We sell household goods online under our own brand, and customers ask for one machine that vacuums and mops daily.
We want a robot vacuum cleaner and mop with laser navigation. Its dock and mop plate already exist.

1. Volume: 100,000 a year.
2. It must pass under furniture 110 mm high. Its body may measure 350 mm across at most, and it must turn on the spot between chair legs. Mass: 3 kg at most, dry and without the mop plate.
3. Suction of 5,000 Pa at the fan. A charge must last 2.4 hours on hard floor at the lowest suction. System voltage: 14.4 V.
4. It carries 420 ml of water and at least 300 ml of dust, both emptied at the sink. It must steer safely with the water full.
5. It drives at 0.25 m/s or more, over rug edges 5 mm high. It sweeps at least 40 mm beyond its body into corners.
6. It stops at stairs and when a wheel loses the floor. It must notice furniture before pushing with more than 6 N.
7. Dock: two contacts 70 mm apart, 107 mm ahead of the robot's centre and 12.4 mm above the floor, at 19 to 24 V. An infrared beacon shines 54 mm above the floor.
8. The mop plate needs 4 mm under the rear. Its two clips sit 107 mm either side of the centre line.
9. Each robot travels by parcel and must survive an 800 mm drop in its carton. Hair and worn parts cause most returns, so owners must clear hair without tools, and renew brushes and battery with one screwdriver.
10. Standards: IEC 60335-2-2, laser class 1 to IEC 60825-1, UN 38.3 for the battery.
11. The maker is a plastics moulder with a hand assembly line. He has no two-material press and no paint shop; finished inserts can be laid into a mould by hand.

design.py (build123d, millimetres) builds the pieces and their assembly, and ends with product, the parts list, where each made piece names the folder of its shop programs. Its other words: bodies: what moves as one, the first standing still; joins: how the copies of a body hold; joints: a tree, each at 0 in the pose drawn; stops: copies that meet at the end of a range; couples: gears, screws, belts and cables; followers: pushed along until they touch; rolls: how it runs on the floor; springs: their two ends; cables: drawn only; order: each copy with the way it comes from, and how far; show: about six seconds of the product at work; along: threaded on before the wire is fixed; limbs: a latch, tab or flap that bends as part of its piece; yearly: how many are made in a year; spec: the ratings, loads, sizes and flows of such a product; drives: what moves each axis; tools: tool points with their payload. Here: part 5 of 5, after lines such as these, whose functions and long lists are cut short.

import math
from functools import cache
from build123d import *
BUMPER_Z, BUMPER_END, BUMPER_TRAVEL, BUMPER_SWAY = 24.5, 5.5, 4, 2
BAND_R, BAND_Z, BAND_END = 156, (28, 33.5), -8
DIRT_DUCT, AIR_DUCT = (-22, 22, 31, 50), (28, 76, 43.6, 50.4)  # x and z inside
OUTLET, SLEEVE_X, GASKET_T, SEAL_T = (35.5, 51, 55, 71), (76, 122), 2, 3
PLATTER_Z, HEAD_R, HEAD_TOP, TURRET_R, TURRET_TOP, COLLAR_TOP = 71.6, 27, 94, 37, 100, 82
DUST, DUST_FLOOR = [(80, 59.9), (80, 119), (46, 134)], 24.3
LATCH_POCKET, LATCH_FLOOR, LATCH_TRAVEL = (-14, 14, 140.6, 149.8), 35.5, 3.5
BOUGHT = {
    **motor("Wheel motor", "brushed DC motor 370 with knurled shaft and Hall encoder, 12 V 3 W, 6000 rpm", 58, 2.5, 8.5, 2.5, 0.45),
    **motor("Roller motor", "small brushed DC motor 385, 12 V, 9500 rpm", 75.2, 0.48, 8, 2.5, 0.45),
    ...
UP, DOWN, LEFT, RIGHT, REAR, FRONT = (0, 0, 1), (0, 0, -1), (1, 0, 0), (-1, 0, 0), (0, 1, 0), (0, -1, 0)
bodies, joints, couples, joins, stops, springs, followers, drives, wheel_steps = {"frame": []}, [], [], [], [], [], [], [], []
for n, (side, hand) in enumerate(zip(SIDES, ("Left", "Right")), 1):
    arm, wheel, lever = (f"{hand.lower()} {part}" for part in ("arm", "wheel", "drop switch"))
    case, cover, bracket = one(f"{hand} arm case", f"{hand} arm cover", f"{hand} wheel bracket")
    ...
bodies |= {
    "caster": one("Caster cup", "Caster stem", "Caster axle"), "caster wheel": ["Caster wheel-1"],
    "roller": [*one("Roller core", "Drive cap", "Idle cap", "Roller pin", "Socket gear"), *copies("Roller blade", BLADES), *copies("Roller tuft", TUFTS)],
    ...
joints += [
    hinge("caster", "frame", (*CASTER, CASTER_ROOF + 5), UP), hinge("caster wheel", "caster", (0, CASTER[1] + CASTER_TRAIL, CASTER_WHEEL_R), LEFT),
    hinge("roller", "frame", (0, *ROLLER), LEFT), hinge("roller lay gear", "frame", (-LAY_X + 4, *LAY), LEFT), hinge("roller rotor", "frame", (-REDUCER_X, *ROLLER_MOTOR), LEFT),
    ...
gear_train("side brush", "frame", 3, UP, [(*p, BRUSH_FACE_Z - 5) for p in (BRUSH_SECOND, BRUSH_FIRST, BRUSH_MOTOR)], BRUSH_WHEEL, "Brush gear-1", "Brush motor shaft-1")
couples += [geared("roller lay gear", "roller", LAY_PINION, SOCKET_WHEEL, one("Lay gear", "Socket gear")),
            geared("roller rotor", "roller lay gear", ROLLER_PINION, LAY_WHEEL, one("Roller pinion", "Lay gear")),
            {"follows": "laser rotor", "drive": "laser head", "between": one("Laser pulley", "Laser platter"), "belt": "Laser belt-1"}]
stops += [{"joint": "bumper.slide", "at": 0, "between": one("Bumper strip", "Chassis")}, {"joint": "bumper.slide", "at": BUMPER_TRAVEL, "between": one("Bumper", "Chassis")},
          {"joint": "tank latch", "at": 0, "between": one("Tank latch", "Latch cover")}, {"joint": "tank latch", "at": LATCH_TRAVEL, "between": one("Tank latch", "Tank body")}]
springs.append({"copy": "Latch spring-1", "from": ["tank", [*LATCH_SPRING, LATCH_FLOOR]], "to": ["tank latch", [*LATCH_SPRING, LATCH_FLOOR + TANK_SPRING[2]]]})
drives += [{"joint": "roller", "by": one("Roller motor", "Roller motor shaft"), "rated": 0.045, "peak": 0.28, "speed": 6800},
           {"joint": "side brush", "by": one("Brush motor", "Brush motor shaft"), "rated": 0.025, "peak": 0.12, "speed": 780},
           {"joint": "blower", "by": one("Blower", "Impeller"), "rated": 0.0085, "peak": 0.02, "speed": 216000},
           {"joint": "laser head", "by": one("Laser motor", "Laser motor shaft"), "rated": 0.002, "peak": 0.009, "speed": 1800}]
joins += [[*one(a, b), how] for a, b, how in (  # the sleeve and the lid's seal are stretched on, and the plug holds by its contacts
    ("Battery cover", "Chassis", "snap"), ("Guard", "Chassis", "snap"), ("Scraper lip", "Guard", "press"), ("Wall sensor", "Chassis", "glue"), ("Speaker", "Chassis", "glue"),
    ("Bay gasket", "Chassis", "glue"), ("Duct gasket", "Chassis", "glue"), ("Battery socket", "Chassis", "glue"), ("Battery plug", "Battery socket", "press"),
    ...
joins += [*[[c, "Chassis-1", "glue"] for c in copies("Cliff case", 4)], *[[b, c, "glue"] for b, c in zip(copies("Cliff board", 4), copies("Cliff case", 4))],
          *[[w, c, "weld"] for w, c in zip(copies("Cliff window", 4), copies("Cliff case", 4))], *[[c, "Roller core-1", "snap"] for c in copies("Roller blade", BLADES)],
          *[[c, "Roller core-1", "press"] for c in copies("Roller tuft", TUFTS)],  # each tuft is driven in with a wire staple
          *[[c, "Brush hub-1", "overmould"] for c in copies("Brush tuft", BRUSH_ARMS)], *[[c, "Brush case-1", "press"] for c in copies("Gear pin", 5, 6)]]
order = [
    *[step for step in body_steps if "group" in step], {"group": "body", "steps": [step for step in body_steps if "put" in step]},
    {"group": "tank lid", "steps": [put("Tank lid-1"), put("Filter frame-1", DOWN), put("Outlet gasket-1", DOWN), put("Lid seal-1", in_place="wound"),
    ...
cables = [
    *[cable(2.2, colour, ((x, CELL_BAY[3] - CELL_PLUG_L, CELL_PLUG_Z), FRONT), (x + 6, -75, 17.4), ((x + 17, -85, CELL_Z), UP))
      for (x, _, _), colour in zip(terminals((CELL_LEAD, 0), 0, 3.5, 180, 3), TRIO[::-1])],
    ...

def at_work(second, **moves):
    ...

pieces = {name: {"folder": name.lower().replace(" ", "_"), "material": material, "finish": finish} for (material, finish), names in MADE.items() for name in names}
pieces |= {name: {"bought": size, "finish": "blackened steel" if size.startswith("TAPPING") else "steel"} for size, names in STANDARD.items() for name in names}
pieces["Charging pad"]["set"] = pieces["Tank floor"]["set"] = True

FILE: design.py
product = {
    "name": "Robot vacuum cleaner and mop with laser navigation",
    "yearly": 100000,
    "pieces": pieces | BOUGHT,
    "bodies": bodies, "joins": joins, "joints": joints, "stops": stops, "couples": couples, "followers": followers, "springs": springs, "drives": drives,
    "rolls": {"along": list(FRONT), "wheels": [["left wheel", "Tyre-1"], ["right wheel", "Tyre-2"], ["caster wheel", "Caster wheel-1"]]},
    "limbs": [{"name": "inlet flap", "of": "Inlet flap-1", "box": [[DIRT_DUCT[0] - 3, DIRT_DUCT[2] - 3, -1], [DIRT_DUCT[1] + 3, DIRT_DUCT[3] + 2, 1]],
               "at": [0, DUST[0][1] + 0.4, DIRT_DUCT[3] + 2], "axis": list(LEFT), "range": [0, 70]}],  # the air lifts it
    "cables": cables, "order": order,
    "show": [{"move": at_work(2, roll=260), "seconds": 2, "steady": True},
             {"move": at_work(2.4, roll=275) | {"bumper.slide": BUMPER_TRAVEL}, "seconds": 0.4, "steady": True},
             {"move": at_work(3, roll=255, caster=90) | {"bumper.slide": 0}, "seconds": 0.6, "steady": True},
             {"move": at_work(4.5, roll=60, caster=180), "seconds": 1.5, "steady": True},
             {"move": {"tank latch": LATCH_TRAVEL}, "seconds": 0.3}, {"move": {"tank": 70}, "seconds": 0.7},
             {"move": {"tank": 0}, "seconds": 0.6}, {"move": {"tank latch": 0}, "seconds": 0.2}],
    "tools": [{"on": "Tank body-1", "at": [0, 100, 30], "payload_kg": 0.42}],
    "spec": {"size": [2 * BAND_R, 2 * BAND_R, TURRET_TOP], "volts": 14.4, "watts": 19, "run_hours": 2.4,  # at the lowest suction
             "grams": 2640,
             "flows": [{"of": "air", "bar": 0.05, "in": [0, 48, 40], "out": [SLEEVE_X[0] + 20, 43, 63], "bore": 6}]},
}
